**Hand-over note: radio-controlled tracked excavator, 1:12, with working hydraulics**

The customer makes model construction machines and sells them, ready to run, through specialist dealers to adult hobbyists. He lacks a large crawler excavator whose arm really digs by oil pressure. He expects 200 a year. It is a premium product: looks and feel come before cost, but he won't pay for tooling that 200 machines can't carry.

**Where it works.** Club sites in heated halls, around 20 °C, in damp sand.
- Gates and low-loader beds are 265 mm wide, for the machine with its arm in line with the tracks.
- The tail must swing within 300 mm of the slewing centre.
- Ramps rise 15 degrees. It must climb them, and not tip there in any pose.
- Mass: 20 kg, since one person lifts it onto the table.

**What it does.**
- Digs 350 mm below the ground, lifts its teeth to 700 mm, and reaches 650 mm from the slewing centre at ground level.
- Carries 0.6 kg of damp sand anywhere in that range.
- Peak digging force at the teeth: 147 N.
- Travels at 75 mm/s or more, and turns on the spot.
- Slews without end, one turn within 10 s on the level.
- Runs 45 minutes on a charge.

**What it must fit.** Owners have ten-channel 2.4 GHz transmitters, 11.1 V lithium packs (138 x 47 x 37 mm) and ISO VG 46 oil. If the signal drops, everything stops.

**Looks and care.** Slim arm and cylinders true to scale, a cab with an opening door, lights and engine sound. The battery is changed without tools, and a worn track shoe with hand tools.

**The maker.** A general model-engineering works with machining, sheet metal, welding, assembly and painting. Outside suppliers offer castings, mouldings, gears, springs, rubber, printing, forgings, heat treatment, plating and electronics.

## Design

**An arm that gets below its own tracks**

I start with the pins. The boom's foot pin sits 144 mm above the ground, the elbow 461 mm from it, the wrist 159 mm further on, and the teeth another 122 mm. With the boom fully lowered the elbow is 129 mm below ground, so a plumb stick and bucket reach 129 + 159 + 122 = 410 mm down. Fully raised and opened, the teeth stand at about 778 mm. At ground level they reach about 729 mm from the slewing centre.

A straight boom would be easier to make. At the lower stop its pin line falls at 36 degrees, so at the deck's front edge, 56 mm ahead of the pin, it would be 41 mm below the pin. The deck's top is only 40 mm below it. The boom is therefore curved, and its belly then passes the deck with more than 20 mm to spare.

**How slim the cylinders may be**

A 14 mm bore pushes 2 N/mm² x 154 mm² = 308 N at 20 bar. Two cylinders lift the boom. Their lever is shortest at the lower stop, 27 mm, which gives 16.8 N m against about 13 N m of arm and sand. With the arm level the lever is 51 mm: 31 N m against about 17. At that pressure one cylinder alone would fail at the bottom.

The bucket's linkage gives up to 10.7 N m, or 10.7 / 0.122 = 88 N at the teeth. For 147 N at 20 bar I would need about an 18 mm bore, a fat barrel on a 32 mm stick, with 65% more oil for each stroke. I keep 14 mm and set the relief valve to 34 bar, which gives 149 N before friction.

When the tracks push the bucket into the ground behind a shut valve, I estimate 95 bar trapped in a cylinder. The stainless barrel's 1 mm wall then sees 9.5 x 7 / 1 = 67 N/mm². In a pull the rod's 3 mm neck sees 169, still to be checked for fatigue. The hoses and their fittings are rated for 100 bar, a thin margin. Each work port must therefore get its own relief valve, set well below 100 bar, but far enough above 34 that the shut stick still holds against the bucket's 149 N; the setting, and the room for six of them, have to be worked out.

**One pump, three valves**

A reversing pump for each movement would save the valves, but a gear pump leaks backward under load and the arm would sink. I use one pump, 0.2 mL a turn at 6,000 rpm, and a steel block with three rotary spools. The two lift cylinders take 26 mL over their 83 mm stroke, so the pump could fill them in 1.3 s.

A servo turns each spool directly, 45 degrees either way. The work ports open at 16 degrees and the open centre is shut only at 36, so each spool is fed through a load check that stops the load sinking meanwhile. Spools are hardened and ground, and their bores honed. The slots lie in opposed pairs, so that pressure doesn't push a spool sideways.

**Slewing without end**

Hydraulic track motors would need pressure oil through the slewing joint. Electric gearmotors need only two three-core leads. A twelve-circuit slip ring carries them, two circuits to a core, with the controllers limited to 4 A.

A 17-tooth pinion walks round a fixed 86-tooth ring of module 1. From 42 rpm that gives 50 degrees a second. Arm and sand, 4.2 kg at about 0.5 m, with the body, make about 1.3 kg m²; reaching that speed in half a second takes 2.3 N m, and the drive is rated at 4.5. Two 50 x 65 x 7 bearings sit 12 mm apart. At relief pressure the boom can put 56 N m through them, or 56 / 0.012 = 4,700 N each, against a static rating of roughly 6 kN. Two dowels and the motor's seat, reamed in one jig after the deck is welded, hold the gears' centre distance.

**Tracks**

Each chain has 48 shoes, so 19,200 shoes a year: the one piece numerous enough for a die. They are zinc, with the links cast on and draft on the rails.

At the sprocket's 28.4 mm pitch radius, 2.5 N m pulls 88 N a track. A 15-degree ramp takes 57 N from both together at 22.5 kg. Turning on the spot takes more: 0.6 x 221 N x 0.295 m / 4 = 9.8 N m, or 53 N a track over the 185 mm gauge. The sprocket runs on two bearings round the motor's housing, so the chain never loads the gearbox. The idler's spring pushes with 17 N/mm x 12 mm = 204 N, above the 176 N with which rated torque can pull it back.

**Plates, blocks and small parts**

At 200 a year I cut, bend and weld. Frames, boom and stick are S235, the last two in 2 mm plate; the body's covers are 1 mm DC01. Laser-cut sides give the curves at no extra tooling, and pivot bosses are welded in with small bores and reamed afterwards. Brass bushes run on hardened 420 pins, and can be replaced. Small dress parts are nylon powder prints, because no mould would pay.

The counterweight is steel on an aluminium base. A steel base would add about 0.9 kg, and mass is already my worst number.

**Hoses, leads and getting inside**

Four hoses run up the boom's back under three clamps. The lift hoses pass outside the boom and slide through guides beside its foot pin. Slack loops in the bay pay out as the boom goes down; I estimate 17 mm left at the lower stop. Fully raised, the gland hoses come within about 1 mm of the rods, so that is where I will look for rubbing, and the guides must lead them farther off.

Undercarriage, drives and slewing ring are built first, then the chains are pinned on the bench and wound on. The deck is filled with its machinery, lowered onto the dowels and bolted. Bench-tested cylinders and the arm follow, then hoses, body shell, cab and hood.

Hood and body shell sit on magnets, so the strapped battery comes out by hand. For a shoe, a 2.5 mm bar screws the track adjuster back through a window in the frame, and one screw-in pin opens the chain. The pressed pins at both ends of the worn shoe are then driven out with a punch.

**Against the brief**

The changes that I call for, on trapped pressure, mass and dead servos among others, aren't in the model that follows yet, and all hold up its release.

- Width 265 mm: met, 238 mm over the steps. Tail 300 mm: met, about 266 mm at its corners.
- Mass 20 kg: missed. My sum is 22.5 kg, half of it in the upper body. The 6 mm steel deck must become aluminium, which saves about 405 cm³ x 5.15 g/cm³ = 2.1 kg, with cheeks, cylinder lugs and magnet seats of bolted steel. Six more relief valves at 30 g add 0.2 kg, so at least 0.6 kg more has to be found, and tipping worked out again.
- Depth, height and reach: met, at 410, 778 and 729 mm against 350, 700 and 650.
- Payload 0.6 kg: missed at the top. With the teeth at 700 mm the bucket's mouth faces at least 20 degrees below level and drops the sand; the arm's geometry must change, or the buyer say how high he needs it loaded. The forces suffice: the boom lifts it at both stops and with the arm level; the stick's cylinder, at its shortest lever of 27 mm, pulls 6.7 N m against about 3.
- Digging force 147 N: not shown. The peak is 149 N in mid-curl at relief pressure, less seal and pin friction; a higher setting, within the pump's 40 bar, has to be worked out. At the bucket's open stop it is about 75 N, and fully curled about 53. In a level pull the tracks may slip first, at 0.6 x 221 = 132 N, or 118 N at 20 kg; I must ask the buyer whether the machine is held.
- Travel 75 mm/s: met, 11 x 16 mm at 30 rpm = 88 mm/s. Turning on the spot: met by calculation.
- 15-degree ramp: the pull is there; I estimate tipping at 21 degrees in the worst pose. To be tested.
- Slewing: endless, 7.2 s a turn against 10. Met.
- 45 minutes: to be tested. 6.5 Ah allows 8.7 A on average, and the pump takes about 7 A at 20 bar.
- Signal loss: missed if the power fails too. The ten-channel receiver's failsafe stops the motors and centres the valves. The spools have no centring springs, so this relies on live servos: if the power fails with a valve open, the arm can drop. Springs must centre the spools even against the drag of the seals and a dead servo's gears; whether a live servo can then turn spring and seals within its rated 0.1 N m has to be worked out. To be tested.
- Owner's oil, battery and shoe changes: met. The pack fits by size and voltage; its plug is to be checked. Transmitter: the receiver has the band and the ten channels; pairing is to be tested.
- Damp sand: the slewing gears are guarded and the ball bearings sealed, but the track rollers run plain on their screws; wear is to be tested. The glands have no wipers against sand, and must get them.
- Looks: hinged door, lamps, beacon and sound module are there. The 16 mm barrels are 192 mm at full size; their scale is to be checked against a machine that the buyer names.
- Cost: not costed; the shoe's die has to be quoted and shared over the yearly 200.

Two more weak spots are mine. At 20 °C the bucket's lines may lose about 16 bar at full speed, so it works slowly under load until the oil warms; a wider bore has to be worked out. And there is no cooler: the tank gives its heat to the deck, which a full battery's run has to prove.

design.py (build123d, millimetres) builds the pieces and their assembly, and ends with product, the parts list, where each made piece names the folder of its shop programs. Its other words: bodies: what moves as one, the first standing still; joins: how the copies of a body hold; joints: a tree, each at 0 in the pose drawn; stops: copies that meet at the end of a range; loops: pins that close a linkage; couples: gears, screws, belts and cables; springs: their two ends; cables: drawn only; order: each copy with the way it comes from, and how far; show: about six seconds of the product at work; digs: goes into the ground; yearly: how many are made in a year; spec: the ratings, loads, sizes and flows of such a product; drives: what moves each axis; tools: tool points with their payload. Part 1 of 4:

FILE: design.py
"""Radio-controlled hydraulic crawler excavator, 1:12. The tracks run along Y; the upper body stands slewed across them, its arm toward -X."""

import math
from functools import cache

from build123d import *


PITCH = {1.6: 0.35, 2: 0.4, 3: 0.5, 4: 0.7, 5: 0.8, 6: 1.0}  # ISO metric coarse threads
CLEAR = {1.6: 1.8, 2: 2.4, 3: 3.4, 4: 4.5, 6: 6.6}  # clearance holes
PLAY = 0.05  # running fits; it comes off the shaft
TIGHT = 0.01  # a side, round a pressed dowel
SEAT = 0.015  # a side, at bearing rings: the inner ones are clamped, the outer ones bonded
NIP = 0.4  # a seat is this much shorter than the inner rings that are clamped on it, whose widths may be 0.12 under
FINE = 1  # the pitch of the M8 and M10 threads
SIDE = 0.3  # a side, between welded plates

# Tracks
GAUGE = 185
SHOE_W, SHOE_PITCH, SHOES = 50, 16, 48
SHOE_IN, SHOE_OUT, SHOE_TIP = 3, 4.8, 7  # from the pin line to the plate's two faces and to the grouser tips
LINK_R, BUSH_R, TRACK_PIN_D = 2.8, 2.5, 2
LINK_BEND = (-6, 45)  # what two pinned shoes allow
LINK_INNER, LINK_OUTER = (3, 6.4), (6.6, 10)  # the rails, from the middle of the shoe
SPROCKET_TEETH, SPROCKET_W, SPROCKET_TIP_R = 11, 5, 30
CHAIN_R = SHOE_PITCH / 2 / math.sin(math.pi / SPROCKET_TEETH)
SPROCKET_Y, AXLE_Z = -140, SHOE_TIP + CHAIN_R
ROLLER_R, ROLLER_FLANGE, ROLLER_AXLE_D, ROLLER_HOLE = 8, 3.5, 5, 5.2
ROLLERS = [(-92 + 34 * k, SHOE_TIP + LINK_R + ROLLER_R) for k in range(7)] + [(-45, 62.5), (55, 62.5)]  # seven below, two on top
FRAME_GAP, FRAME_T, FRAME_LOW, FRAME_TOP, FRAME_ROOF = 27, 3, 12, 51, 48
FRAME_OUT, ROLLER_W = FRAME_GAP / 2 + FRAME_T, FRAME_GAP - 2 * SIDE
LEAD_HOLES = [(-30, 39), (SPROCKET_Y + 25.5, AXLE_Z)]  # for the travel motor's leads
YOKE_BACK, YOKE_BASE, RECOIL, TAKE_UP, IDLER_SLOT = 37, 8, 4, 4, (-6, 8)  # the idler's sprung yoke; half a pitch of wear is taken up, then a shoe comes out
SPRING_D, SPRING_WIRE, SPRING_L, SPRING_FREE = 15, 2.5, 45, 57  # 204 N, where the rated torque pulls the idler back with 176 N
BULKHEAD_Y, BULKHEAD_T, ADJUSTER_WINDOW = 56, 5, (69, 20, 17)  # the window's middle, length and height
ADJUSTER_THREAD, ADJUSTER_SHANK, ADJUSTER_COLLAR, COLLAR_D, CAPSTAN_HOLES, CAPSTAN_HOLE = 10, 19, 6, 16, 8, (2.5, 3.5)
STEP_Y, STEP_Z, STEP_L, STEP_H = (-53, 53), 39, 28, 24

# Final drives: distances outward from the middle of the track
DRIVE_BEARING = (30, 37, 4)  # 6706
DRIVE_SEATS = (-6.5, 10)
DRIVE_MOTOR_D, DRIVE_MOTOR_L, DRIVE_MOTOR_FACE, DRIVE_MOTOR_PCD = 28, 58, 11.5, 20
HOUSING_D, HOUSING_PCD, HOUSING_END = 32, 38, 14
HUB_D, HUB_END, HUB_PCD, HUB_BOLTS, DISC_T, HUB_RIM = 45, 17, 41, 12, 3, 2.5
COVER_R, COVER_TAIL, COVER_TAIL_R, COVER_DEPTH, COVER_WALL = 29.5, 23, 18, 34, 2.5
COVER_BOLTS = [(-7, 33), (7, 33)]
SHAFT_D, SHAFT_FLAT = 6, 2.5  # D-shaft of the gearmotors
DISC_HUB_D, DISC_HUB = 11, (-3, 7)  # the drive disc grips 10 mm of that flat

# Centre frame and slew ring
CENTRE_HALF, CENTRE_W, CENTRE_Z, BELLY_Z = GAUGE / 2 - FRAME_OUT, 104, 74, 44
CENTRE_TOP = [(-CENTRE_HALF + 2, 48), (-48, CENTRE_Z - 3, 3), (48, CENTRE_Z - 3, 3), (CENTRE_HALF - 2, 48)]
CENTRE_FLOOR = [(-CENTRE_HALF + 1.6, 27), (-48, BELLY_Z, 3), (48, BELLY_Z, 3), (CENTRE_HALF - 1.6, 27)]
BELLY_BOLTS = [(x, y) for x in (-38, 38) for y in (-40, 40)]
SLEW_BEARING = (50, 65, 7)  # 6810
MODULE, RING_TEETH, PINION_TEETH, BACKLASH, GEAR_W = 1, 86, 17, 0.1, 9
RING_H, RING_PCD, SLEW_PCD, SLIP_PCD, SLIP_D = 21, 74, 38, 35, 22
SLEW_SEATS, CLAMP_T, SLIP_L = (2, 14), 4.5, 23.5
DECK_BOLTS, DECK_DOWELS, DOWEL_D, DOWEL_SEAT = (15, 60, 120, 165, 240, 300), (90, 270), 4, 4.1  # degrees round the hub, clear of the cheek's weld
GUARD_R, GUARD_LOBE, GUARD_H, GUARD_WALL, GUARD_LUG_R, GUARD_LUGS = 47.5, 13.5, 21, 1.5, 52, (90, 200, 280)  # round the slew gears
LEAD_WAY, LEAD_WAY_D = (0, 4), 12.2  # the travel leads pass the deck here
SLEW_MOTOR_ANGLE, SLEW_MOTOR_D, SLEW_MOTOR_L, SLEW_MOTOR_PCD, MOTOR_BOSS = -14, 32, 81, 24, 12
SLEW_MOTOR_R = MODULE * (RING_TEETH + PINION_TEETH) / 2

# Upper body
DECK_Z, DECK_T, BODY_HALF, BODY_TOP, SHEET = 104, 6, 100, 192, 1
BODY_FRONT, BODY_REAR, DECK_FRONT = 8, 223.5, -76
BAY_LEFT, BAY_RIGHT, BAY_REAR = -32, 44, 78
LEFT_STEP = [(BODY_FRONT, 164), (50, 164, 1), (58, BODY_TOP - 1)]
RIGHT_STEPS = [(-50, DECK_Z), (-50, 139, 2), (-22, 139, 1), (-13, 166, 2), (17, 166, 1), (25, BODY_TOP - 1)]
LOUVRE_BANKS, LOUVRE_Z, LOUVRE_PITCH, LOUVRES, LOUVRE_W = [(66, 110), (130, 191)], 136, 6, 7, 2
DOOR_SEAMS, SEAM_Z, SEAM_W = (59, 120), (121, 184), 1
WEIGHT_FRONT, WEIGHT_SPLIT, WEIGHT_TAIL, WEIGHT_BOW, WEIGHT_LEAN, WEIGHT_CORNER = 224, 132, 258, 9, 5, 7
WEIGHT_BOLTS = [(238, y) for y in (-60, 0, 60)]
HOOD_AT, HOOD_L, HOOD_W, HOOD_H, HOOD_SLOPE = (158, 4), 106, 126, 13, 66
HOOD_FEET, FOOT_PEG, FOOT_MAGNET, HOOD_NOTCH = [(x, y) for x in (-39, 39) for y in (-50, 50)], 3, -3.5, (26, 8)  # the magnets hold with 14 N together
CAPS, CAP_D, EXHAUST_AT, EXHAUST_PEG = [(38, 57), (68, 57)], 19, (225, -20), -5
TREAD_T, TREADS = 0.5, {"Long": (160, -77.5, BODY_TOP, 109, 25), "Short": (80, -60.5, BODY_TOP, 25, 37), "Step": (30, -70, 164, 30, 20)}  # anti-slip pads: middle, length and width
RAIL_D, RAIL_Y, RAIL_LEFT_Y, RAIL_FOOT = 2, 90, -87, 3.5
LOW_RAILS, LOW_RAIL_L = (85, 122, 161), 21
LOW_RAIL = [(0, -RAIL_FOOT), (0, 7, 3), (LOW_RAIL_L, 7, 3), (LOW_RAIL_L, -RAIL_FOOT)]
LEFT_RAIL = [(39, 164 - RAIL_FOOT), (39, 176, 10), (48, 210, 10), (60, 236, 5), (72, 236, 5), (72, BODY_TOP - RAIL_FOOT)]
TALL_RAIL = [(-40, 139 - RAIL_FOOT), (-40, 150, 10), (-13, 219, 5), (34, 219, 5), (34, BODY_TOP - RAIL_FOOT)]
RAIL_BAR = (-27.5, 20, 179)  # from, to, height
SHELL_LUGS, LUG_PITCH = [(30, -94), (158, -94), (-22, 94), (132.5, 94)], 10  # the shell lifts off, for the battery, fuse and filler
WIRE_X = 30  # the leads cross the boom's bay here

# Cab
CAB_LEFT, CAB_RIGHT, CAB_REAR, CAB_TOP = -100, -30, 7, 220
CAB_WAY, CAB_WAY_D = (-92, DECK_Z + 8), 6  # beacon lead and aerials pass the cab's back wall here
CAB_ARC, CAB_R = (39, 141), 150  # the curve of the windscreen
CAB_W = CAB_RIGHT - CAB_LEFT - 2 * SHEET
DOOR_REAR, DOOR_Z, DOOR_INSET, DOOR_LAP = -33, (108, 214), 3.5, 2.5
DOOR_WINDOW = [(-83, 205, 4), (-96, 168, 60), (-96, 126, 13), (-43, 134, 9), (-43, 205, 3)]
SIDE_WINDOW = [(-22, 212, 2), (-19, 147, 5), (1, 149, 3), (0, 212, 4)]
RIGHT_WINDOW = [(-86, 212, 4), (-102, 168, 60), (-102, 122, 6), (-2, 154, 4), (-2, 212, 4)]
REAR_WINDOW = (50, 42, 191)  # wide, high, middle
SCREEN_PANES = [(-11.5, -0.6), (0.6, 27.5)]  # degrees on the windscreen's curve
HINGE_Z, HINGE_AXIS, HINGE_HOLE = (134, 196), (-32, -102.2), 4.5
HANDLE_AT, CATCH_AT, DOOR_SCREW_AT, BEACON_AT = (-80, 121), (-98, 115), (-62, 209), (-25, -78)
SEAT_AT, SEAT_H = (-46, -65), 23
CAB_LUGS = [(-58, -94), (-12, -94), (-52, -36)]

# Arm: the pins as (x, z), in the pose as drawn
ARM_Y = 16
FOOT, LIFT_FOOT, LIFT_HEAD = (-20, 144), (-64, 114), (-125, 336)
STICK_BASE, ELBOW, STICK_HEAD = (-156, 392), (-394, 413), (-418, 478)
BUCKET_BASE, LINK_PIVOT, KNUCKLE, WRIST, BUCKET_EAR = (-450, 448), (-382, 285), (-413, 315), (-380, 255), (-409, 272)
TOOTH_TIP = (-429, 143)
BOOM_RANGE, STICK_RANGE, BUCKET_RANGE = (-72, 32), (-99, 11), (-5, 145)  # raising and curling count as positive; fully tucked in, the teeth stay 5 mm off the boom
ARM_T, BOOM_W, STICK_W, BUCKET_W = 2, 40, 32, 105  # the boom keeps its width down to the foot
BOOM_BACK = [(-352, 416), (-25, 357, 130), (-8, 154)]
BOOM_BELLY = [(-34, 146), (-85, 283, 150), (-350, 383)]
STICK_BELLY = [(-379, 243), (-369, 243, 11), (-363, 299, 20), (-382, 417, 8), (-409, 460)]
STICK_BACK = [(-426, 450), (-433, 425, 5), (-402, 324, 20), (-392, 263)]
BUCKET_SHELL = [(-386, 235), (-442, 285, 33), (-488, 250, 33), (-445, 176)]
MAIN_PIN_D, PIN_D, BOSS_D, BOSS_BORE, BUSH_L = 6, 5, 12, 8, 8
CHEEK_GAP, CHEEK_T, LIFT_Y, EYE_W, EAR_GAP, LINK_T, CLEVIS_OUT = 41, 4, 29.5, 8, 33, 3, 38
CHEEK = [(-73, DECK_Z), (26, DECK_Z), (26, 110), (-15, 165, 12), (-45, 124, 10), (-73, 124, 8)]
GUIDE_ANGLE, GUIDE_Y, GUIDE_EYES, GUIDE_SCREW, GUIDE_TAB, GUIDE_HALF = 70, 24, (3.4, 7.8), 5.5, 2.7, 4.2  # the lift hoses cross the cheeks' crowns, beside the boom
# The lift hoses' slack loops, left and right: from the bulkhead's window down past the slew motor, and up to the guides
BASE_LOOPS = ([(74, 10, 163), (58, 18, 151), (42, 11, 129), (26, -1, 129), (9, -9, 153)], [(79, 14, 164), (66, 31, 157), (49, 40, 129), (29, 40, 129), (9, 39, 154)])
GLAND_LOOPS = ([(79, 15, 159), (59, 22, 147), (39, 15, 128), (23, 3, 129), (5, -7, 151)], [(85, 18, 161), (67, 25, 154), (47, 33, 127), (26, 37, 126), (4, 40, 152)])
CLEVIS_SCREWS, CLEVIS_LEG = [(-11, 0), (11, 0)], 4  # the legs end clear of the lift cylinder's banjo
FLAG_L, FLAG_T = 12, 2
FLAGS = {STICK_BASE: -30, STICK_HEAD: -68, BUCKET_BASE: -92}  # the way each pin's flag points
PIPE = [(-121, 370), (-318, 406, 9), (-336, 421, 9), (-390, 432)]
PIPE_D, PIPE_WALL, PIPE_OUT, PIPE_CLAMPS, PIPE_SCREW = 4, 0.5, 24, (18, 187), 5.2
HOSE_D, HOSE_LANES, HOSE_LIFT, HOSE_CLAMPS, HOSE_SCREW = 4, (-7.5, -2.5, 2.5, 7.5), 3.4, (41, 7), 13
LAMP_AT, LAMP_STAY, BOOM_SCREW_AT = (-166, 351), 13, (-116, 360)
BOOM_TREAD = (10, 160, 30)  # from the back's tip, length, width
TIE_W, TIE_T, BARREL_TIES = 2.5, 0.6, (98, 98, 92)  # along the lift and stick cylinders
LEAD_TIES, LEAD_BESIDE = [(14, 7.5), (23, 7.5), (52, 13)], (1.8, 2.1)  # degrees on the boom's back and across it; a lamp's lead, from its hose
TEETH, TOOTH_W, TOOTH_PITCH, LIP_L, LIP_T, LIP_LAND, LIP_BEVEL = 5, 5, 24, 20, 3, 0.6, 25

# Cylinders: they push 308 N at the working pressure and 523 N at the relief valve's
WORKING_BAR, RELIEF_BAR = 20, 34  # 88 N and 149 N at the bucket's teeth
TRAPPED_BAR = 95  # behind a shut spool, when the tracks push the curled bucket into the ground; the hoses are rated for 100 bar
BORE, BARREL_D, ROD_D, STUD_L = 14, 16, 6, 6
BASE_L, BASE_SPIGOT, BASE_PORT, PISTON_L, GLAND_IN, GLAND_OUT, GLAND_PORT, EYE_L, EYE_R = 14, 4, 10, 7, 9.5, 12, 4, 14, 5.5
GLAND_THREAD, GLAND_PITCH, GLAND_NUT, SEAL_LEAD = 15, 0.5, 4.2, 1.1  # the seals pass clear of the thread, into a cone
SEAL_ROOT, ROD_SEAL, ROD_LEAD = 11.4, 9.3, (5.2, 1.2)  # the grooves of the 11 x 1.5 rings; the rod seal's place in the gland, and the cone that leads a rod into it
GLAND_SEAL = -7.3  # the barrel seal's place on the gland: the land behind its groove lies in the honed bore
HEAD_D, BASE_FLAT, GLAND_FLAT, WASHER_T, BANJO_H = 17, 7.5, 7.5, 0.5, 3.3  # the collars of base and gland; the banjos' sealing faces, from the axis; their washers; their hoses, above those

# Oil supply, valves and electrics, all under the covers
PUMP_AT, MOUNT_L, MOUNT_W, PUMP_L = (52, 72, 134), 28, 42, 30
MOTOR_PCD, PUMP_BOLTS, PUMP_IN, PUMP_OUT = 30, [(-14.5, 0), (14.5, 0)], (4, -8), (-4, 8)  # 30 mm cross of a 41-size outrunner
COUPLING_AT, COUPLING_L, COUPLING_HUB = 3, 20, 7
COUPLING_SCREWS = (COUPLING_HUB / 2, COUPLING_L - COUPLING_HUB / 2)
TANK_AT, TANK_L, TANK_W, TANK_H, TANK_WALL, TANK_FLOOR, TANK_CORNER = (186, 76), 72, 42, 76, 4, 3, 10.5  # 150 mL, filled to 125
TANK_BOLTS = [(x * (TANK_L / 2 - 4.5), y * (TANK_W / 2 - 4.5)) for x in (-1, 1) for y in (-1, 1)]
TANK_THREAD, LID_T, GASKET_T, GASKET_SQUEEZE, SUCTION_THREAD = 7, 4, 1, 0.15, 8
SUCTION_Z, RELIEF_Z, RETURN_AT = PUMP_AT[2] + PUMP_IN[1] - DECK_Z, 48, (18, 22)  # all three ports lie under the oil
VALVE_AT, VALVE_L, VALVE_W, VALVE_LOW, VALVE_HIGH = (121, 8, 126), 51, 64, 22, 12
SPOOL_D, SPOOLS, VALVE_PORT, VALVE_TURN = 8, (-14, 0, 14), 25, 45
T_AT, A_AT, P_AT, B_AT, CENTRE_AT, SPOOL_SEALS, P_DROP = (10.5, 36.5), 17, 23.5, 30, 43, (3, 48), 14  # stations along a spool
SLOT_W, SLOT_FLOOR, NECK_R, CENTRE_D = 2, 2.5, 2.4, 2.5  # the work ports open at 16 degrees, and the open centre is shut at 36
SPOOL_SLOTS = {0: [(A_AT, P_AT), (B_AT, T_AT[1])], 90: [(T_AT[0], A_AT), (P_AT, B_AT)]}  # degrees round the spool: each slot has its twin opposite
CHECK_AT, CHECK_L = 10.2, 6  # a load check's foot, from the block's underside
SPOOL_LEAD = 0.5  # a side: a cone of 60 degrees leads the seals into both mouths of a bore
TANG_T, TANG, SPOOL_COUPLING_L = 3, (-7.5, -2.5), 10.3
SPLINE_TEETH, SPLINE_TIP, SPLINE_ROOT = 25, 2.45, 2.15  # 25-tooth servo spline, 4.9 mm
BRACKET_L, BRACKET_TOP, SERVO_HOLES = 20, 31, (-8.5, 19.5)
BRACKET_BOLTS, VALVE_BOLTS = [(-27, 7.5), (27, 7.5)], [(10, 25), (41, -25)]
BOARD_AT, BOARD_L, BOARD_W, BOARD_T, BOARD_POST = (128, -60), 76, 56, 1.6, 8
BOARD_HOLES = [(x * (BOARD_L / 2 - 4), y * (BOARD_W / 2 - 4)) for x in (-1, 1) for y in (-1, 1)]
PLUGS = {"battery": (20, -21), "switch": (31, -10), "pump": (-31, -13), "left": (-31, -5), "right": (-31, 3), "slew": (-31, 11), "receiver": (30, 14), "beacon": (0, 23), "left lamp": (-20, 23), "right lamp": (-10, 23)}
TRAY_AT, TRAY_POST, TRAY_T, PAD_T, BATTERY = (197, -27), 40, 3, 2, (47, 138, 37)
TRAY_HOLES, SWITCH_AT = [(-19, -55), (19, -55), (19, 60), (-19, -5)], (-38, -30)
SPEAKER_AT, RECEIVER_AT, SOUND_AT, PUMP_ESC_AT = (-25, 68), (197, -66), (197, -40), (45, -81)
SMALL_ESCS, TEES = [(36, y) for y in (-66, -55, -44)], [(109, 3), (109, 14)]


# ---- Sketch and layout helpers


def polar(radius, degrees, centre=(0, 0)):
    return centre[0] + radius * math.cos(math.radians(degrees)), centre[1] + radius * math.sin(math.radians(degrees))


def circle_of(diameter, count, start=0):
    return [polar(diameter / 2, start + 360 * k / count) for k in range(count)]


def heading(a, b):
    return math.degrees(math.atan2(b[1] - a[1], b[0] - a[0]))


def seen_from(origin, points):
    return [(p[0] - origin[0], p[1] - origin[1], *p[2:]) for p in points]


def swung(point, pivot, degrees):
    return polar(math.dist(point, pivot), heading(pivot, point) + degrees, pivot)


def turning(a, b, c):
    return (heading(b, c) - heading(a, b) + 180) % 360 - 180


def corner_centre(a, p, c):
    """The centre of the arc that rounds the corner p."""
    turn = turning(a, p, c)
    return polar(p[2] / math.cos(math.radians(turn / 2)), heading(a, p) + turn / 2 + math.copysign(90, turn), p)


def path(points, closed=False):
    """Lines through (x, y) points; a third number rounds that corner."""
    corners, edges = [], []
    for k, p in enumerate(points):
        if len(p) < 3:
            corners.append([p])
            continue
        a, c = points[k - 1], points[(k + 1) % len(points)]
        turn = turning(a, p, c)
        back = p[2] * math.tan(math.radians(abs(turn) / 2))
        middle = polar(math.hypot(back, p[2]) - p[2], heading(a, p) + turn / 2 + math.copysign(90, turn), p)
        corners.append([polar(back, heading(p, a), p), middle, polar(back, heading(p, c), p)])
    for k, corner in enumerate(corners):
        if len(corner) == 3:
            edges.append(Edge.make_three_point_arc(*corner))
        if closed or k + 1 < len(corners):
            edges.append(Edge.make_line(corner[-1], corners[(k + 1) % len(corners)][0]))
    return Wire(edges)


def outline(points):
    """A face inside those points, looking up +Z."""
    area = sum(a[0] * b[1] - b[0] * a[1] for a, b in zip(points, points[1:] + points[:1]))
    return Face(path(points if area > 0 else points[::-1], closed=True))


def beside(points, by, closed=False):
    """The same line, moved to its left."""
    moved = []
    for k, p in enumerate(points):
        a, c = points[k - 1], points[(k + 1) % len(points)]
        if not closed and k in (0, len(points) - 1):
            moved.append(polar(by, (heading(a, p) if k else heading(p, c)) + 90, p))
            continue
        turn = turning(a, p, c)
        corner = polar(by / math.cos(math.radians(turn / 2)), heading(a, p) + turn / 2 + 90, p)
        moved.append((*corner, p[2] - math.copysign(1, turn) * by) if len(p) > 2 else corner)
    return moved


def strip(points, thickness):
    """The section of a bent sheet that lies left of the line (right, if the thickness is negative)."""
    return outline(points + beside(points, thickness)[::-1])


def lobes(a, ra, b, rb):
    """Two circles and the tangents between them."""
    way, spread = heading(a, b), math.degrees(math.acos((ra - rb) / math.dist(a, b)))
    a1, a2, b1, b2 = polar(ra, way + spread, a), polar(ra, way - spread, a), polar(rb, way - spread, b), polar(rb, way + spread, b)
    return Face(Wire([Edge.make_three_point_arc(a1, polar(ra, way + 180, a), a2), Edge.make_line(a2, b1), Edge.make_three_point_arc(b1, polar(rb, way, b), b2), Edge.make_line(b2, a1)]))


def half_section(points):
    """(radius, z) points as the face to revolve about Z."""
    return Plane.XZ * outline(points)


def sleeve(outside, bore, z0, z1, edge=0.3):
    """Half section of a plain ring with broken edges."""
    a, b = bore / 2, outside / 2
    return half_section([(a + edge, z0), (b - edge, z0), (b, z0 + edge), (b, z1 - edge), (b - edge, z1), (a + edge, z1), (a, z1 - edge), (a, z0 + edge)])


def gear_outline(teeth):
    """Involute teeth of 20 degrees, the first one on +X."""
    pitch = MODULE * teeth / 2
    base, root, tip = pitch * math.cos(math.radians(20)), pitch - 1.25 * MODULE, pitch + MODULE

    def involute(r):
        angle = math.acos(min(base / r, 1))
        return math.degrees(math.tan(angle) - angle)

    half = 90 / teeth - math.degrees(BACKLASH / 2 / pitch) + involute(pitch)
    flank = [(r, half - involute(r)) for r in (root, pitch, tip)]
    edges = []
    for k in range(teeth):
        at = 360 * k / teeth
        up, down = [polar(r, at - a) for r, a in flank], [polar(r, at + a) for r, a in flank[::-1]]
        edges += [Edge.make_three_point_arc(*up), Edge.make_line(up[-1], down[0]), Edge.make_three_point_arc(*down), Edge.make_line(down[-1], polar(root, at + 360 / teeth - flank[0][1]))]
    return Face(Wire(edges))


@cache
def drilling(d, depth, thread=0, thread_depth=0):
    """A hole from z = 0 downward that ends in the drill's point; its mouth may be tapped."""
    mouth = [(thread / 2, 1), (thread / 2, -thread_depth), (d / 2, -thread_depth)] if thread else [(d / 2, 1)]
    return Solid.revolve(half_section([(0, 1), *mouth, (d / 2, -depth), (0, -depth - 0.3 * d)]), 360, Axis.Z)


def tapping(d, depth):
    """A blind tapped hole, drilled three pitches deeper than its thread."""
    return drilling(d - PITCH[d], depth + 3 * PITCH[d], d, depth)


@cache
def countersinking(d, depth):
    """A through hole for an ISO 10642 screw, from z = 0 downward."""
    head, hole = 1.12 * d, CLEAR[d] / 2
    return Solid.revolve(half_section([(0, 0), (head, 0), (hole, hole - head), (hole, -depth), (0, -depth)]), 360, Axis.Z)


def facing(x, y, z, way, x_dir=None):
    """A place whose Z points that way."""
    return Plane((x, y, z), x_dir=x_dir, z_dir=way).location


UP, DOWN, EAST, WEST, NORTH, SOUTH = (0, 0, 1), (0, 0, -1), (1, 0, 0), (-1, 0, 0), (0, 1, 0), (0, -1, 0)
ON_BASE = (Align.CENTER, Align.CENTER, Align.MIN)
FLIP = Rot(180, 0, 0)


# ---- Sizes that follow from the ones above


def chain_pins(idler_y, turned=0):
    """The track pins, one pitch apart, from under the sprocket round the idler and back over the top rollers, with the sprocket turned by less than a tooth."""
    crown = 60  # the chain's curve over a top roller
    over = [((y, z + ROLLER_R + LINK_R + 0.55 - crown), crown) for y, z in ROLLERS[:-3:-1]]
    wheels = [((SPROCKET_Y, AXLE_Z), CHAIN_R), ((idler_y, AXLE_Z), CHAIN_R), *over, ((SPROCKET_Y, AXLE_Z), CHAIN_R), ((idler_y, AXLE_Z), CHAIN_R)]
    normals = [(heading(a, b) - math.degrees(math.acos((ra - rb) / math.dist(a, b))) + 90) % 360 - 90 for (a, ra), (b, rb) in zip(wheels, wheels[1:])]
    normals[0], normals[-1] = -90, 270

    def along(t):
        k, f = divmod(t, 1)
        (a, ra), (b, rb), n = wheels[int(k) // 2], wheels[int(k) // 2 + 1], normals[int(k) // 2]
        if k % 2:
            return polar(rb, n + f * (normals[int(k) // 2 + 1] - n), b)
        return tuple(p + f * (q - p) for p, q in zip(polar(ra, n, a), polar(rb, n, b)))

    pins, t = [polar(CHAIN_R, 270 - turned, wheels[0][0])], 0
    for _ in range(SHOES):
        while math.dist(along(t + 0.05), pins[-1]) < SHOE_PITCH:
            t += 0.05
        t = solve(lambda s: math.dist(along(s), pins[-1]) - SHOE_PITCH, t, t + 0.05)
        pins.append(along(t))
    return pins


def solve(rising, low, high):
    """Where a rising function passes zero."""
    for _ in range(30):
        middle = (low + high) / 2
        low, high = (low, middle) if rising(middle) > 0 else (middle, high)
    return low


def knuckle_at(curl):
    """Where the side links meet the bucket link."""
    ear = swung(BUCKET_EAR, WRIST, curl)
    return polar(LINK_L, heading(LINK_PIVOT, ear) - math.degrees(math.acos((LINK_L**2 + math.dist(LINK_PIVOT, ear) ** 2 - H_LINK_L**2) / (2 * LINK_L * math.dist(LINK_PIVOT, ear)))), LINK_PIVOT)


def span(cylinder, angle):
    """A cylinder from pin to pin, with its joint at that angle."""
    if cylinder == "Bucket":
        return math.dist(BUCKET_BASE, knuckle_at(angle))
    return math.dist(LIFT_FOOT, swung(LIFT_HEAD, FOOT, -angle)) if cylinder == "Lift" else math.dist(STICK_BASE, swung(STICK_HEAD, ELBOW, angle))


IDLER_Y = solve(lambda y: SPROCKET_Y - chain_pins(y)[-1][0], 152, 158)
TRACK_PINS = chain_pins(IDLER_Y)[:-1]
LINK_L, H_LINK_L = math.dist(LINK_PIVOT, KNUCKLE), math.dist(KNUCKLE, BUCKET_EAR)
SPAN = {name: [span(name, angle) for angle in (0, *ends)] for name, ends in (("Lift", BOOM_RANGE), ("Stick", STICK_RANGE), ("Bucket", BUCKET_RANGE))}  # as drawn, shortest, longest
ROD_L = {name: math.floor(2 * (short - BASE_L - BASE_SPIGOT - PISTON_L - EYE_L)) / 2 for name, (_, short, _) in SPAN.items()}  # between the shoulders
BARREL_L = {name: math.ceil(2 * (long - EYE_L - ROD_L[name] - BASE_L + GLAND_IN)) / 2 for name, (_, _, long) in SPAN.items()}
SPRING_SEAT = IDLER_Y - YOKE_BACK - SPRING_L
SLEW_MOTOR_AT = polar(SLEW_MOTOR_R, SLEW_MOTOR_ANGLE)
BACK_CENTRE, CROWN_CENTRE = corner_centre(*BOOM_BACK), corner_centre(*CHEEK[2:5])
PIPE_WAY, DIG_WAY, CLEVIS_WAY = heading(*PIPE[:2]), heading(*BUCKET_SHELL[-2:]), heading(LIFT_HEAD, LIFT_FOOT) + 90


# ---- Tracks


def make_track_shoe():
    """Die-cast with its links: X across the track, the pins at Y = +-8, the grousers toward -Z."""
    half, edge, draft = SHOE_PITCH / 2, SHOE_PITCH / 2 - 0.3, 0.1
    with BuildPart() as shoe:
        with BuildSketch(Plane.XY.offset(-SHOE_OUT)):
            RectangleRounded(SHOE_W, 2 * edge, 0.6)
            with Locations((0, edge)):
                Rectangle(2 * LINK_INNER[0], 6, mode=Mode.SUBTRACT)  # mud hole
                with GridLocations(sum(LINK_OUTER), 0, 2, 1):
                    Rectangle(LINK_OUTER[1] - LINK_OUTER[0] + 0.4, 2 * LINK_R, mode=Mode.SUBTRACT)  # the next shoe's links pass here
        extrude(amount=SHOE_OUT - SHOE_IN)
        with BuildSketch(Plane.XY.offset(-SHOE_OUT)):
            with Locations((0, -6), (0, -1.3), (0, 3.4)):
                Rectangle(SHOE_W - 1, 1.8)
        extrude(amount=SHOE_TIP - SHOE_OUT, dir=DOWN, taper=8)
        for (inner, outer), way in ((LINK_INNER, 1), (LINK_OUTER, -1)):
            with BuildPart(mode=Mode.PRIVATE) as rails:
                with BuildSketch(Plane.YZ):
                    add(outline([(way * y, z) for y, z in ((-3.4, -SHOE_IN), (edge, -SHOE_IN), (edge, 0), (half, 0), (half, LINK_R), (-3, LINK_R))]))
                    with Locations((way * half, 0)):
                        Circle(LINK_R)
                extrude(amount=outer, both=True)
                section = [(inner, -SHOE_IN), (outer, -SHOE_IN), (outer, 0), (outer - draft, LINK_R), (inner + draft, LINK_R), (inner, 0)]
                extrude([Plane.XZ * outline([(side * x, z) for x, z in section]) for side in (1, -1)], amount=SHOE_PITCH, both=True, mode=Mode.INTERSECT)
            add(rails.part)
        with BuildSketch(Plane.YZ.offset(LINK_INNER[1] - 1)) as web:
            add(outline([(-3.4, -SHOE_IN), (3.4, -SHOE_IN), (3, LINK_R), (-3, LINK_R)]))
        mirror(extrude(web.sketch, amount=2), about=Plane.YZ)
        with Locations(Pos(0, half, 0) * Rot(0, 90, 0)):
            Cylinder(BUSH_R, 2 * LINK_INNER[0] + 1)
            Hole(TRACK_PIN_D / 2 + PLAY)
        with Locations(Pos(0, -half, 0) * Rot(0, 90, 0)):
            Hole(TRACK_PIN_D / 2)
    return shoe.part


def make_sprocket():
    bore, (inner, outer), width = DRIVE_BEARING[1] / 2 + SEAT, DRIVE_SEATS, DRIVE_BEARING[2]
    rim, w = HUB_D / 2, SPROCKET_W / 2
    with BuildPart() as sprocket:
        revolve(half_section([(bore + 0.3, inner), (rim, inner), (rim, -w), (SPROCKET_TIP_R - 1.5, -w), (SPROCKET_TIP_R, 0.7 - w), (SPROCKET_TIP_R, w - 0.7), (SPROCKET_TIP_R - 1.5, w), (rim, w),
                              (rim, HUB_END), (bore + 0.3, HUB_END), (bore, HUB_END - 0.3), (bore, outer), (bore - 1, outer), (bore - 1, inner + width), (bore, inner + width), (bore, inner + 0.3)]))
        with BuildSketch():
            with PolarLocations(CHAIN_R, SPROCKET_TEETH):
                add(lobes((0, 0), BUSH_R + 0.15, (4, 0), BUSH_R + 2.2))
        extrude(amount=w, both=True, mode=Mode.SUBTRACT)
        with Locations(*[(x, y, HUB_END) for x, y in circle_of(HUB_PCD, HUB_BOLTS)]):
            add(tapping(2, 3.6), mode=Mode.SUBTRACT)
    return sprocket.part


def make_drive_disc():
    """Takes the gearmotor's D-shaft in its hub and turns the sprocket."""
    rim, hub, (inner, outer) = HUB_D / 2 + 0.5, DISC_HUB_D / 2, DISC_HUB
    with BuildPart() as disc:
        revolve(half_section([(0, inner), (hub, inner), (hub, 0), (rim, 0), (rim, DISC_T), (hub, DISC_T), (hub, outer - 0.4), (hub - 0.4, outer), (0, outer)]))
        with BuildSketch():
            Circle(SHAFT_D / 2 + PLAY)
            with Locations((SHAFT_FLAT + PLAY + 1, 0)):
                Rectangle(2, SHAFT_D, mode=Mode.SUBTRACT)
        extrude(amount=outer, both=True, mode=Mode.SUBTRACT)
        with Locations(*circle_of(HUB_PCD, HUB_BOLTS)):
            Hole(1.1)
    return disc.part


def bearing_spacer(bearing, seats, wall):
    """Between two inner rings, so that their clamp goes through solid steel and not through the balls."""
    with BuildPart() as spacer:
        revolve(sleeve(bearing[0] + 2 * wall, bearing[0] + 0.1, 0, seats[1] - seats[0] - bearing[2], 0.1))
    return spacer.part


def make_sprocket_spacer():
    return bearing_spacer(DRIVE_BEARING, DRIVE_SEATS, 1.1)


def make_hub_cap():
    with BuildPart() as cap:
        recess, depth = DISC_HUB_D / 2 + 0.1, DISC_HUB[1] - DISC_T + 0.3
        revolve(half_section([(0, depth), (recess, depth), (recess, 0), (HUB_D / 2 + 0.5, 0), (HUB_D / 2 + 0.5, HUB_RIM), (18, HUB_RIM), (18, 5.2), (17.2, 6), (0, 6)]))
        with Locations(*circle_of(HUB_PCD, HUB_BOLTS)):
            Hole(1.1)
    return cap.part


def make_drive_housing():
    """Holds the gearmotor inside and the sprocket's two bearings outside."""
    seat, bore, back = DRIVE_BEARING[0] / 2 - SEAT, DRIVE_MOTOR_D / 2 + 0.1, -FRAME_OUT - 3
    with BuildPart() as housing:
        revolve(half_section([(bore + 0.3, back), (23, back), (23, -FRAME_OUT), (HOUSING_D / 2 - 0.05, -FRAME_OUT), (HOUSING_D / 2 - 0.05, DRIVE_SEATS[0]), (seat, DRIVE_SEATS[0]), (seat, HOUSING_END - NIP - 0.3), (seat - 0.3, HOUSING_END - NIP),
                              (MOTOR_BOSS / 2 + PLAY, HOUSING_END - NIP), (MOTOR_BOSS / 2 + PLAY, DRIVE_MOTOR_FACE), (bore, DRIVE_MOTOR_FACE), (bore, back + 0.3)]))
        with Locations(*circle_of(HOUSING_PCD, 4, 45), *circle_of(DRIVE_MOTOR_PCD, 4, 45)):
            Hole(CLEAR[3] / 2)
    return housing.part


def make_bearing_retainer():
    with BuildPart() as retainer:
        revolve(sleeve(HOUSING_D, DISC_HUB_D + 1, 0, 2.6, 0.2))
        with Locations(*[(x, y, 2.6) for x, y in circle_of(DRIVE_MOTOR_PCD, 4, 45)]):
            add(countersinking(3, 3), mode=Mode.SUBTRACT)
    return retainer.part


def make_drive_cover():
    """The egg-shaped guard over a travel motor; its rim lies at z = 0."""
    with BuildPart() as cover:
        extrude(lobes((0, 0), COVER_R, (0, COVER_TAIL), COVER_TAIL_R), amount=COVER_DEPTH)
        chamfer(cover.edges().group_by(Axis.Z)[-1], 1)
        Cylinder(COVER_R - COVER_WALL, COVER_DEPTH - COVER_WALL, align=ON_BASE, mode=Mode.SUBTRACT)
        with Locations(*[(x, y, COVER_DEPTH) for x, y in COVER_BOLTS]):
            CounterBoreHole(CLEAR[3] / 2, 3, COVER_DEPTH - 12)
    return cover.part


def frame_plate(rear):
    """What both plates of a track frame share, from the rear edge given: X along the track, Y up."""
    nose, (back, front) = IDLER_Y + 14, IDLER_SLOT
    with BuildSketch() as plate:
        add(outline([(rear, FRAME_LOW), (128, FRAME_LOW, 5), (nose, AXLE_Z - 9, 4), (nose, AXLE_Z + 9, 4), (128, FRAME_TOP, 5), (rear, FRAME_TOP)]))
        for y, z in ROLLERS[-2:]:
            add(lobes((y, z), 6, (y, FRAME_TOP - 9), 13))
        with Locations((IDLER_Y + (back + front) / 2, AXLE_Z)):
            SlotCenterToCenter(front - back, ROLLER_AXLE_D + 0.3, mode=Mode.SUBTRACT)
    return plate.sketch


def make_inner_plate():
    with BuildPart() as plate:
        with BuildSketch():
            add(frame_plate(SPROCKET_Y))
            add(lobes((SPROCKET_Y, AXLE_Z), COVER_R, (SPROCKET_Y + COVER_TAIL, AXLE_Z), COVER_TAIL_R))
            with Locations((ADJUSTER_WINDOW[0], AXLE_Z)):
                RectangleRounded(*ADJUSTER_WINDOW[1:], 4, mode=Mode.SUBTRACT)  # a 2.5 mm bar turns the track adjuster from here
        extrude(amount=FRAME_T)
        with Locations(*ROLLERS):
            Hole(2)  # M4
        with Locations(*LEAD_HOLES):
            Hole(2.5)
        with Locations((SPROCKET_Y, AXLE_Z)):
            Hole(HOUSING_D / 2 + 0.1)
            with Locations(*circle_of(HOUSING_PCD, 4, 45), *[(y, x) for x, y in COVER_BOLTS]):
                Hole(1.5)  # M3
    return plate.part


def make_outer_plate():
    with BuildPart() as plate:
        extrude(frame_plate(SPROCKET_Y + 32), amount=FRAME_T)
        with Locations(*ROLLERS):
            Hole(ROLLER_HOLE / 2)
        with Locations(*[(y + dy, STEP_Z) for y in STEP_Y for dy in (-8, 8)]):
            Hole(1)  # M2
    return plate.part


def make_frame_top():
    with BuildPart() as top:
        Box(FRAME_GAP, 228, 2, align=ON_BASE)
    return top.part


def make_frame_bulkhead():
    with BuildPart() as bulkhead:
        Box(FRAME_GAP, 2 * (FRAME_ROOF - AXLE_Z), BULKHEAD_T, align=ON_BASE)
        Hole(ADJUSTER_THREAD / 2)  # M10 x 1
    return bulkhead.part


def make_frame_pad():
    with BuildPart() as pad:
        with BuildSketch():
            RectangleRounded(23, 21, 2)
        extrude(amount=FRAME_T)
    return pad.part


def make_step():
    """Two treads on a web that lies on z = 0."""
    h = STEP_H / 2
    with BuildPart() as step:
        extrude(Plane.XZ * strip([(-h, 10), (-h, 0, 2), (h, 0, 2), (h, 10)], SHEET), amount=STEP_L / 2, both=True)
        with Locations((0, -8), (0, 8)):
            Hole(CLEAR[2] / 2)
        with BuildSketch():
            RectangleRounded(12, 8, 1.5)
        extrude(amount=SHEET, mode=Mode.SUBTRACT)
    return step.part


def make_roller():
    w, flange, bore = ROLLER_W / 2, LINK_OUTER[1] + 0.4, (ROLLER_AXLE_D + PLAY) / 2
    half = [(ROLLER_R, flange), (ROLLER_R + ROLLER_FLANGE, flange), (ROLLER_R + ROLLER_FLANGE, w - 0.8), (ROLLER_R + ROLLER_FLANGE - 0.8, w), (bore + 0.3, w), (bore, w - 0.3)]
    with BuildPart() as roller:
        revolve(half_section(half + [(r, -z) for r, z in half[::-1]]))
    return roller.part


def make_idler():
    tread = CHAIN_R * math.cos(math.pi / SPROCKET_TEETH) - LINK_R
    rib, w, bore = CHAIN_R - BUSH_R - 0.1, LINK_OUTER[1], (ROLLER_AXLE_D + PLAY) / 2
    half = [(rib, SPROCKET_W / 2), (tread, SPROCKET_W / 2), (tread, w - 0.5), (tread - 0.5, w), (bore + 0.3, w), (bore, w - 0.3)]
    with BuildPart() as idler:
        revolve(half_section(half + [(r, -z) for r, z in half[::-1]]))
    return idler.part


def make_idler_yoke():
    """X across the track, the axle through the origin."""
    outer, inner, base = ROLLER_W / 2, LINK_OUTER[1] + 0.2, YOKE_BASE - YOKE_BACK
    with BuildPart() as yoke:
        extrude(outline([(-outer, -YOKE_BACK), (outer, -YOKE_BACK), (outer, 6), (inner, 6), (inner, base, 3.5), (-inner, base, 3.5), (-inner, 6), (-outer, 6)]), amount=5, both=True)
        with Locations(Rot(0, 90, 0)):
            Hole(ROLLER_AXLE_D / 2 - TIGHT)
        with Locations(facing(0, -YOKE_BACK, 0, SOUTH)):
            Hole(2, YOKE_BASE)  # M4
    return yoke.part


def make_idler_spring():
    with BuildPart() as spring:
        Cylinder(SPRING_D / 2, SPRING_L, align=ON_BASE)
        Hole(SPRING_D / 2 - SPRING_WIRE)
    return spring.part


def capstan_holes():
    return [facing(*polar(COLLAR_D / 2, way), -ADJUSTER_COLLAR / 2, (*polar(1, way), 0)) for way in range(0, 360, 360 // CAPSTAN_HOLES)]


def make_track_adjuster():
    """Screws through the bulkhead. The spring sits on its collar, z = 0, and keeps it from turning; its tube guides the spring and ends the recoil."""
    thread, collar, tube, bore = ADJUSTER_THREAD / 2, COLLAR_D / 2, SPRING_D / 2 - SPRING_WIRE - 0.5, CLEAR[4] / 2
    neck, tail, tip = -ADJUSTER_COLLAR - 1.5 * FINE, -ADJUSTER_COLLAR - ADJUSTER_SHANK, SPRING_L - RECOIL
    with BuildPart() as adjuster:
        revolve(half_section([(bore, tail), (thread - 0.6, tail), (thread, tail + 0.6), (thread, neck), (thread - 0.7, neck), (thread - 0.7, -ADJUSTER_COLLAR), (collar - 0.3, -ADJUSTER_COLLAR), (collar, 0.3 - ADJUSTER_COLLAR),
                              (collar, -0.3), (collar - 0.3, 0), (tube, 0), (tube, tip - 0.5), (tube - 0.5, tip), (bore, tip)]))
        with Locations(*capstan_holes()):
            add(drilling(*CAPSTAN_HOLE), mode=Mode.SUBTRACT)
    return adjuster.part


# ---- Centre frame and slew ring


def make_centre_top():
    with BuildPart() as top:
        extrude(Plane.XZ * strip(seen_from((0, CENTRE_Z), CENTRE_TOP), FRAME_T), amount=CENTRE_W / 2, both=True)
        Hole(29)
        with Locations(*circle_of(RING_PCD, 6)):
            Hole(CLEAR[4] / 2)
    return top.part


def make_centre_floor():
    with BuildPart() as floor:
        extrude(Plane.XZ * strip(seen_from((0, BELLY_Z), CENTRE_FLOOR), FRAME_T), amount=CENTRE_W / 2, both=True)
        Hole(41)
        with Locations(*BELLY_BOLTS):
            Hole(1.5)  # M3
    return floor.part


def make_centre_wall():
    under, over = beside(CENTRE_FLOOR, FRAME_T), CENTRE_TOP
    with BuildPart() as wall:
        extrude(outline(seen_from((0, BELLY_Z), [(-CENTRE_HALF, under[0][1] + 0.2), *under[1:3], (CENTRE_HALF, under[0][1] + 0.2), (CENTRE_HALF, 46), *over[2:0:-1], (-CENTRE_HALF, 46)])), amount=FRAME_T)
    return wall.part


def make_belly_cover():
    with BuildPart() as cover:
        with BuildSketch():
            RectangleRounded(88, 92, 5)
        extrude(amount=SHEET)
        with Locations(*BELLY_BOLTS):
            Hole(CLEAR[3] / 2)
    return cover.part


def make_slew_ring():
    seat, root, tip, (low, high) = SLEW_BEARING[1] / 2 + SEAT, MODULE * (RING_TEETH / 2 - 1.5), MODULE * (RING_TEETH / 2 + 1), SLEW_SEATS
    with BuildPart() as ring:
        extrude(gear_outline(RING_TEETH).moved(Pos(0, 0, RING_H - GEAR_W)), amount=GEAR_W)
        revolve(half_section([(tip - 0.8, RING_H), (tip + 0.2, RING_H - 1), (tip + 0.2, RING_H)]), mode=Mode.SUBTRACT)  # leads the pinion in
        Cylinder(root, RING_H - GEAR_W, align=ON_BASE)
        revolve(half_section([(0, 0), (seat + 0.4, 0), (seat, 0.4), (seat, low + SLEW_BEARING[2]), (seat - 1.5, low + SLEW_BEARING[2]), (seat - 1.5, high), (seat, high), (seat, RING_H - 0.4), (seat + 0.4, RING_H), (0, RING_H)]), mode=Mode.SUBTRACT)
        with Locations(*[facing(x, y, 0, DOWN) for x, y in circle_of(RING_PCD, 6)]):
            add(tapping(4, 8), mode=Mode.SUBTRACT)
    return ring.part


def make_slew_spacer():
    return bearing_spacer(SLEW_BEARING, SLEW_SEATS, 2)


def guard_screws():
    return [polar(GUARD_LUG_R, way) for way in GUARD_LUGS]


def make_slew_guard():
    """Hangs from the deck, z = 0, and keeps fingers and sand out of the gears."""
    with BuildPart() as guard:
        extrude(lobes((0, 0), GUARD_R, SLEW_MOTOR_AT, GUARD_LOBE), amount=GUARD_H, dir=DOWN)
        extrude([lobes(polar(GUARD_R - 3, way), 6, polar(GUARD_LUG_R, way), 4) for way in GUARD_LUGS], amount=2, dir=DOWN)
        extrude(lobes((0, 0), GUARD_R - GUARD_WALL, SLEW_MOTOR_AT, GUARD_LOBE - GUARD_WALL), amount=GUARD_H, dir=DOWN, mode=Mode.SUBTRACT)
        with Locations(*guard_screws()):
            Hole(CLEAR[3] / 2)
    return guard.part


def on_hub(angles):
    return [polar(SLEW_PCD / 2, way) for way in angles]


def make_slew_hub():
    """Two dowels place the deck on it, and with that the pinion on the ring."""
    seat, low, top = SLEW_BEARING[0] / 2 - SEAT, SLEW_SEATS[0] + NIP, DECK_Z - DECK_T - CENTRE_Z
    with BuildPart() as hub:
        revolve(half_section([(SLIP_D / 2 + 0.5, low), (seat - 0.4, low), (seat, low + 0.4), (seat, RING_H), (seat + 2, RING_H), (seat + 2, top), (SLIP_D / 2 + 0.5, top)]))
        with Locations(*[(x, y, top) for x, y in on_hub(DECK_BOLTS)], *[facing(x, y, low, DOWN) for x, y in circle_of(SLEW_PCD, 3, 30)]):
            add(tapping(4, 7.5), mode=Mode.SUBTRACT)
        with Locations(*[(x, y, top) for x, y in on_hub(DECK_DOWELS)]):
            add(drilling(DOWEL_D - 2 * TIGHT, 8), mode=Mode.SUBTRACT)
    return hub.part


def make_slew_clamp():
    with BuildPart() as clamp:
        revolve(sleeve(SLEW_BEARING[0] + 4, SLIP_D + 0.4, 0, CLAMP_T))
        with Locations(*[facing(x, y, 0, DOWN) for x, y in circle_of(SLEW_PCD, 3, 30)]):
            add(countersinking(4, CLAMP_T), mode=Mode.SUBTRACT)
        with Locations(*circle_of(SLIP_PCD, 3, 90)):
            Hole(1.5)  # M3
    return clamp.part


def make_slew_pinion():
    with BuildPart() as pinion:
        extrude(gear_outline(PINION_TEETH), amount=GEAR_W)
        with Locations((0, 0, -7)):
            Cylinder(7, 7, align=ON_BASE)
        Hole(SHAFT_D / 2)
        with Locations(facing(7, 0, -3.5, EAST)):
            Hole(2, 6)  # M4
    return pinion.part


# ---- Deck, counterweight and covers


def tail_outline(front):
    """The plan from x = front back round the bowed tail."""
    rear = WEIGHT_TAIL
    with BuildSketch() as plan:
        with BuildLine():
            Polyline((rear - WEIGHT_BOW, -BODY_HALF), (front, -BODY_HALF), (front, BODY_HALF), (rear - WEIGHT_BOW, BODY_HALF))
            ThreePointArc((rear - WEIGHT_BOW, BODY_HALF), (rear, 0), (rear - WEIGHT_BOW, -BODY_HALF))
        make_face()
        fillet(plan.vertices().group_by(Axis.X)[-1], WEIGHT_CORNER)
    return plan.sketch


def pump_feet():
    return [(PUMP_AT[0] + MOUNT_L / 2, PUMP_AT[1] + dy) for dy in (-14, 14)]


def around(centre, points):
    return [(centre[0] + p[0], centre[1] + p[1]) for p in points]


def on_lugs(end):
    """One hole of each shell lug: 1 for the stud that locates it, -1 for its magnet."""
    return [(x + end * LUG_PITCH / 2, y) for x, y in SHELL_LUGS]

def make_deck():
    """Its top lies at z = 0."""
    with BuildPart() as deck:
        with BuildSketch():
            add(tail_outline(0))
            add(outline([(0, -BODY_HALF), (0, BODY_HALF), (DECK_FRONT, BODY_HALF, 6), (DECK_FRONT, CAB_RIGHT + 1, 2), (-107, CAB_RIGHT + 1, 2), (-107, -BODY_HALF, 2)]))
            with Locations(LEAD_WAY):
                Circle(LEAD_WAY_D / 2, mode=Mode.SUBTRACT)
            with Locations(SPEAKER_AT, *around(SPEAKER_AT, circle_of(22, 5))):
                Circle(3, mode=Mode.SUBTRACT)
        extrude(amount=-DECK_T)
        for d, places in ((3, CAB_LUGS + around(SLEW_MOTOR_AT, circle_of(SLEW_MOTOR_PCD, 4, 45)) + around(TANK_AT, TANK_BOLTS)), (4, pump_feet() + around(VALVE_AT, VALVE_BOLTS))):
            with Locations(*[facing(x, y, -DECK_T, DOWN) for x, y in places]):
                add(countersinking(d, DECK_T), mode=Mode.SUBTRACT)
        with Locations(*[facing(x, y, -DECK_T, DOWN) for x, y in WEIGHT_BOLTS]):
            add(countersinking(6, DECK_T), mode=Mode.SUBTRACT)
        with Locations(*on_hub(DECK_BOLTS)):
            Hole(CLEAR[4] / 2)
        with Locations(*on_hub(DECK_DOWELS)):  # reamed after welding, in one jig with the seat of the slew motor's boss, which fixes the gears' centres
            Hole(DOWEL_SEAT / 2)
        with Locations(SLEW_MOTOR_AT):
            Hole((MOTOR_BOSS + PLAY) / 2)
        with Locations(*around(BOARD_AT, BOARD_HOLES), *around(TRAY_AT, TRAY_HOLES), *guard_screws(), *on_lugs(1)):
            Hole(1.5)  # M3
    return deck.part


def make_cheek():
    """Carries the boom's foot pin, at the origin, and the lift cylinders' pin."""
    with BuildPart() as cheek:
        extrude(outline(seen_from(FOOT, CHEEK)), amount=CHEEK_T)
        Hole(MAIN_PIN_D / 2)
        with Locations(*seen_from(FOOT, [LIFT_FOOT])):
            Hole(PIN_D / 2)
        with Locations(*seen_from(FOOT, [on_crown(-GUIDE_SCREW)])):
            Hole(1.5)  # M3
    return cheek.part


def on_crown(above):
    """The point that far over a cheek's crown, where the hose guide sits."""
    return polar(CHEEK[3][2] + above, GUIDE_ANGLE, CROWN_CENTRE)


def make_hose_guide():
    """Its tab lies on the cheek's outer face, z = 0, and its saddle on the crown; two hoses slide through it along X."""
    lane, crown, top = GUIDE_Y - CHEEK_GAP / 2 - CHEEK_T, CHEEK[3][2], GUIDE_EYES[1] + 3.2
    with BuildPart() as guide:
        extrude(Plane.YZ * outline([(-2, 2 * lane - GUIDE_TAB), (top, 2 * lane - GUIDE_TAB, 2), (top, GUIDE_TAB, 2), (-2, GUIDE_TAB)]), amount=GUIDE_HALF, both=True)
        with Locations((0, -crown, 0)):
            Cylinder(crown, 10, align=(Align.CENTER, Align.CENTER, Align.MAX), mode=Mode.SUBTRACT)
        extrude(outline([(-GUIDE_HALF, 0), (-GUIDE_HALF, -GUIDE_SCREW - GUIDE_HALF, 4), (GUIDE_HALF, -GUIDE_SCREW - GUIDE_HALF, 4), (GUIDE_HALF, 0)]), amount=GUIDE_TAB)
        with BuildSketch(Plane.YZ):
            with Locations((sum(GUIDE_EYES) / 2, lane)):
                SlotCenterToCenter(GUIDE_EYES[1] - GUIDE_EYES[0], HOSE_D + 0.4)
        extrude(amount=5, both=True, mode=Mode.SUBTRACT)
        with Locations((0, -GUIDE_SCREW, GUIDE_TAB)):
            add(countersinking(3, GUIDE_TAB), mode=Mode.SUBTRACT)
    return guide.part


def make_cylinder_lug():
    foot = DECK_Z - LIFT_FOOT[1]
    with BuildPart() as lug:
        extrude(outline([(-9, foot), (9, foot), (9, 9, 8), (-9, 9, 8)]), amount=CHEEK_T)
        Hole(PIN_D / 2)
    return lug.part


def make_weight_base():
    with BuildPart() as weight:
        extrude(tail_outline(WEIGHT_FRONT).moved(Pos(-WEIGHT_FRONT, 0)), amount=WEIGHT_SPLIT - DECK_Z)
        chamfer(weight.edges().group_by(Axis.Z)[-1], 0.8)
        with Locations(*seen_from((WEIGHT_FRONT, 0), WEIGHT_BOLTS)):
            Hole(CLEAR[6] / 2)
    return weight.part


def make_counterweight():
    height = BODY_TOP - WEIGHT_SPLIT
    with BuildPart() as weight:
        extrude(tail_outline(WEIGHT_FRONT).moved(Pos(-WEIGHT_FRONT, 0)), amount=math.hypot(WEIGHT_LEAN, height), dir=Vector(-WEIGHT_LEAN, 0, height).normalized())
        fillet(weight.edges().group_by(Axis.Z)[-1].sort_by(Axis.X)[1:], 3)
        split(bisect_by=Plane.YZ)
        with Locations(*[facing(x, y, 0, DOWN) for x, y in seen_from((WEIGHT_FRONT, 0), WEIGHT_BOLTS)]):
            add(tapping(6, 13), mode=Mode.SUBTRACT)
    return weight.part


def rail_feet():
    """Where the handrails stand, as (x, y, z)."""
    rails = [(seen_from((-x, -BODY_TOP), LOW_RAIL), RAIL_Y) for x in LOW_RAILS] + [(TALL_RAIL, RAIL_Y), (LEFT_RAIL, RAIL_LEFT_Y)]
    return [(rail[k][0], y, rail[k][1] + RAIL_FOOT) for rail, y in rails for k in (0, -1)]


def hood_feet():
    """Their X points to the hood's nearer end."""
    return [Pos(HOOD_AT[0] + x, HOOD_AT[1] + y, BODY_TOP) * Rot(0, 0, 180 * (x < 0)) for x, y in HOOD_FEET]


def make_body_shell():
    """Top and both sides in one sheet; the deck's top is z = 0."""
    top, bend = BODY_TOP - DECK_Z, 3
    left, right = seen_from((0, DECK_Z), LEFT_STEP), seen_from((0, DECK_Z), RIGHT_STEPS)
    with BuildPart() as shell:
        extrude(Plane.YZ.offset(right[0][0]) * strip([(-BODY_HALF, 0), (-BODY_HALF, top, bend), (BODY_HALF, top, bend), (BODY_HALF, 0)], -SHEET), amount=BODY_REAR - right[0][0], dir=EAST)
        extrude(Plane.XZ * outline([(-60, 0), (BODY_FRONT, 0), *left[:-1], (left[-1][0], top - bend), (left[-1][0] + SHEET, top - bend), (left[-1][0] + SHEET, top), (-60, top)]), amount=BODY_HALF, dir=SOUTH, mode=Mode.SUBTRACT)
        extrude(Plane.XZ * outline([(-60, 0), *right[:-1], (right[-1][0], top - bend), (right[-1][0] + SHEET, top - bend), (right[-1][0] + SHEET, top), (-60, top)]), amount=BODY_HALF, dir=NORTH, mode=Mode.SUBTRACT)
        with BuildSketch(Plane.XY.offset(top)):
            add(outline([(0, BAY_LEFT), (BAY_REAR, BAY_LEFT, 2), (BAY_REAR, BAY_RIGHT, 2), (0, BAY_RIGHT)]))
            with Locations(HOOD_AT):
                RectangleRounded(HOOD_L - 12, 86, 5)  # hatch under the hood, long enough to reach the main switch
                RectangleRounded(60, HOOD_W - 6, 5)
            with Locations(*[(x, y) for x, y, z in rail_feet() if z == BODY_TOP]):
                Circle(1.1)
            with Locations(*[tuple((foot * Pos(FOOT_PEG, 0)).position)[:2] for foot in hood_feet()]):
                Circle(2.1)
            with Locations((EXHAUST_AT[0] + EXHAUST_PEG, EXHAUST_AT[1])):
                Circle(1.6)
        extrude(amount=-SHEET, mode=Mode.SUBTRACT)
        with BuildSketch(Plane.XZ.offset(BODY_HALF)):
            for a, b in LOUVRE_BANKS:
                with Locations(*[((a + b) / 2, LOUVRE_Z - DECK_Z + k * LOUVRE_PITCH) for k in range(LOUVRES)]):
                    SlotOverall(b - a, LOUVRE_W)
            with Locations(*[(x, sum(SEAM_Z) / 2 - DECK_Z) for x in DOOR_SEAMS]):
                SlotOverall(SEAM_Z[1] - SEAM_Z[0], SEAM_W, rotation=90)
            with Locations((21.5, 145.5 - DECK_Z)):
                Rectangle(5, 4)  # locker catch
        extrude(amount=-SHEET, mode=Mode.SUBTRACT)
        with Locations(*[(x, y, top) for x, y in CAPS]):
            Hole(CLEAR[3] / 2, SHEET)
    return shell.part


def stepped_cover(steps, y0, y1):
    """A strip bent to the steps, between two side walls."""
    with BuildPart() as cover:
        extrude(Plane.XZ.offset(-y0) * strip(seen_from((0, DECK_Z), steps), -SHEET), amount=y1 - y0, dir=NORTH)
        with Locations(*[(x, y, z - DECK_Z) for x, y, z in rail_feet() if z < BODY_TOP and y0 < y < y1]):
            Hole(1.1, SHEET)
    return cover.part


def make_left_step():
    return stepped_cover(LEFT_STEP, SHEET - BODY_HALF, BAY_LEFT - SHEET)


def make_right_steps():
    return stepped_cover(RIGHT_STEPS, BAY_RIGHT + SHEET, BODY_HALF - SHEET)


def bay_wall(front):
    with BuildPart() as wall:
        extrude(outline(seen_from((0, DECK_Z), [*front, (BAY_REAR + SHEET, BODY_TOP - SHEET), (BAY_REAR + SHEET, DECK_Z)])), amount=SHEET)
        extrude(outline([(WIRE_X - 13, 0), (WIRE_X + 13, 0), (WIRE_X + 13, 15, 5), (WIRE_X - 13, 15, 5)]), amount=SHEET, mode=Mode.SUBTRACT)
    return wall.part


def make_left_bay_wall():
    return bay_wall([(BODY_FRONT, DECK_Z), *LEFT_STEP])


def make_right_bay_wall():
    return bay_wall(RIGHT_STEPS)


def make_bay_bulkhead():
    width, height = BAY_RIGHT - BAY_LEFT, BODY_TOP - SHEET - DECK_Z
    with BuildPart() as wall:
        extrude(outline([(0, 0), (8, 0), (8, 66, 6), (width - 8, 66, 6), (width - 8, 0), (width, 0), (width, height), (0, height)]), amount=SHEET)
    return wall.part


def make_shell_lug():
    with BuildPart() as lug:
        Box(2 * LUG_PITCH + 2, 10, 3, align=ON_BASE)
        with GridLocations(LUG_PITCH, 0, 2, 1):
            Hole(3.1)
    return lug.part


def make_cover_lug():
    with BuildPart() as lug:
        Box(14, 10, 3, align=ON_BASE)
        Hole(1.5)  # M3
    return lug.part
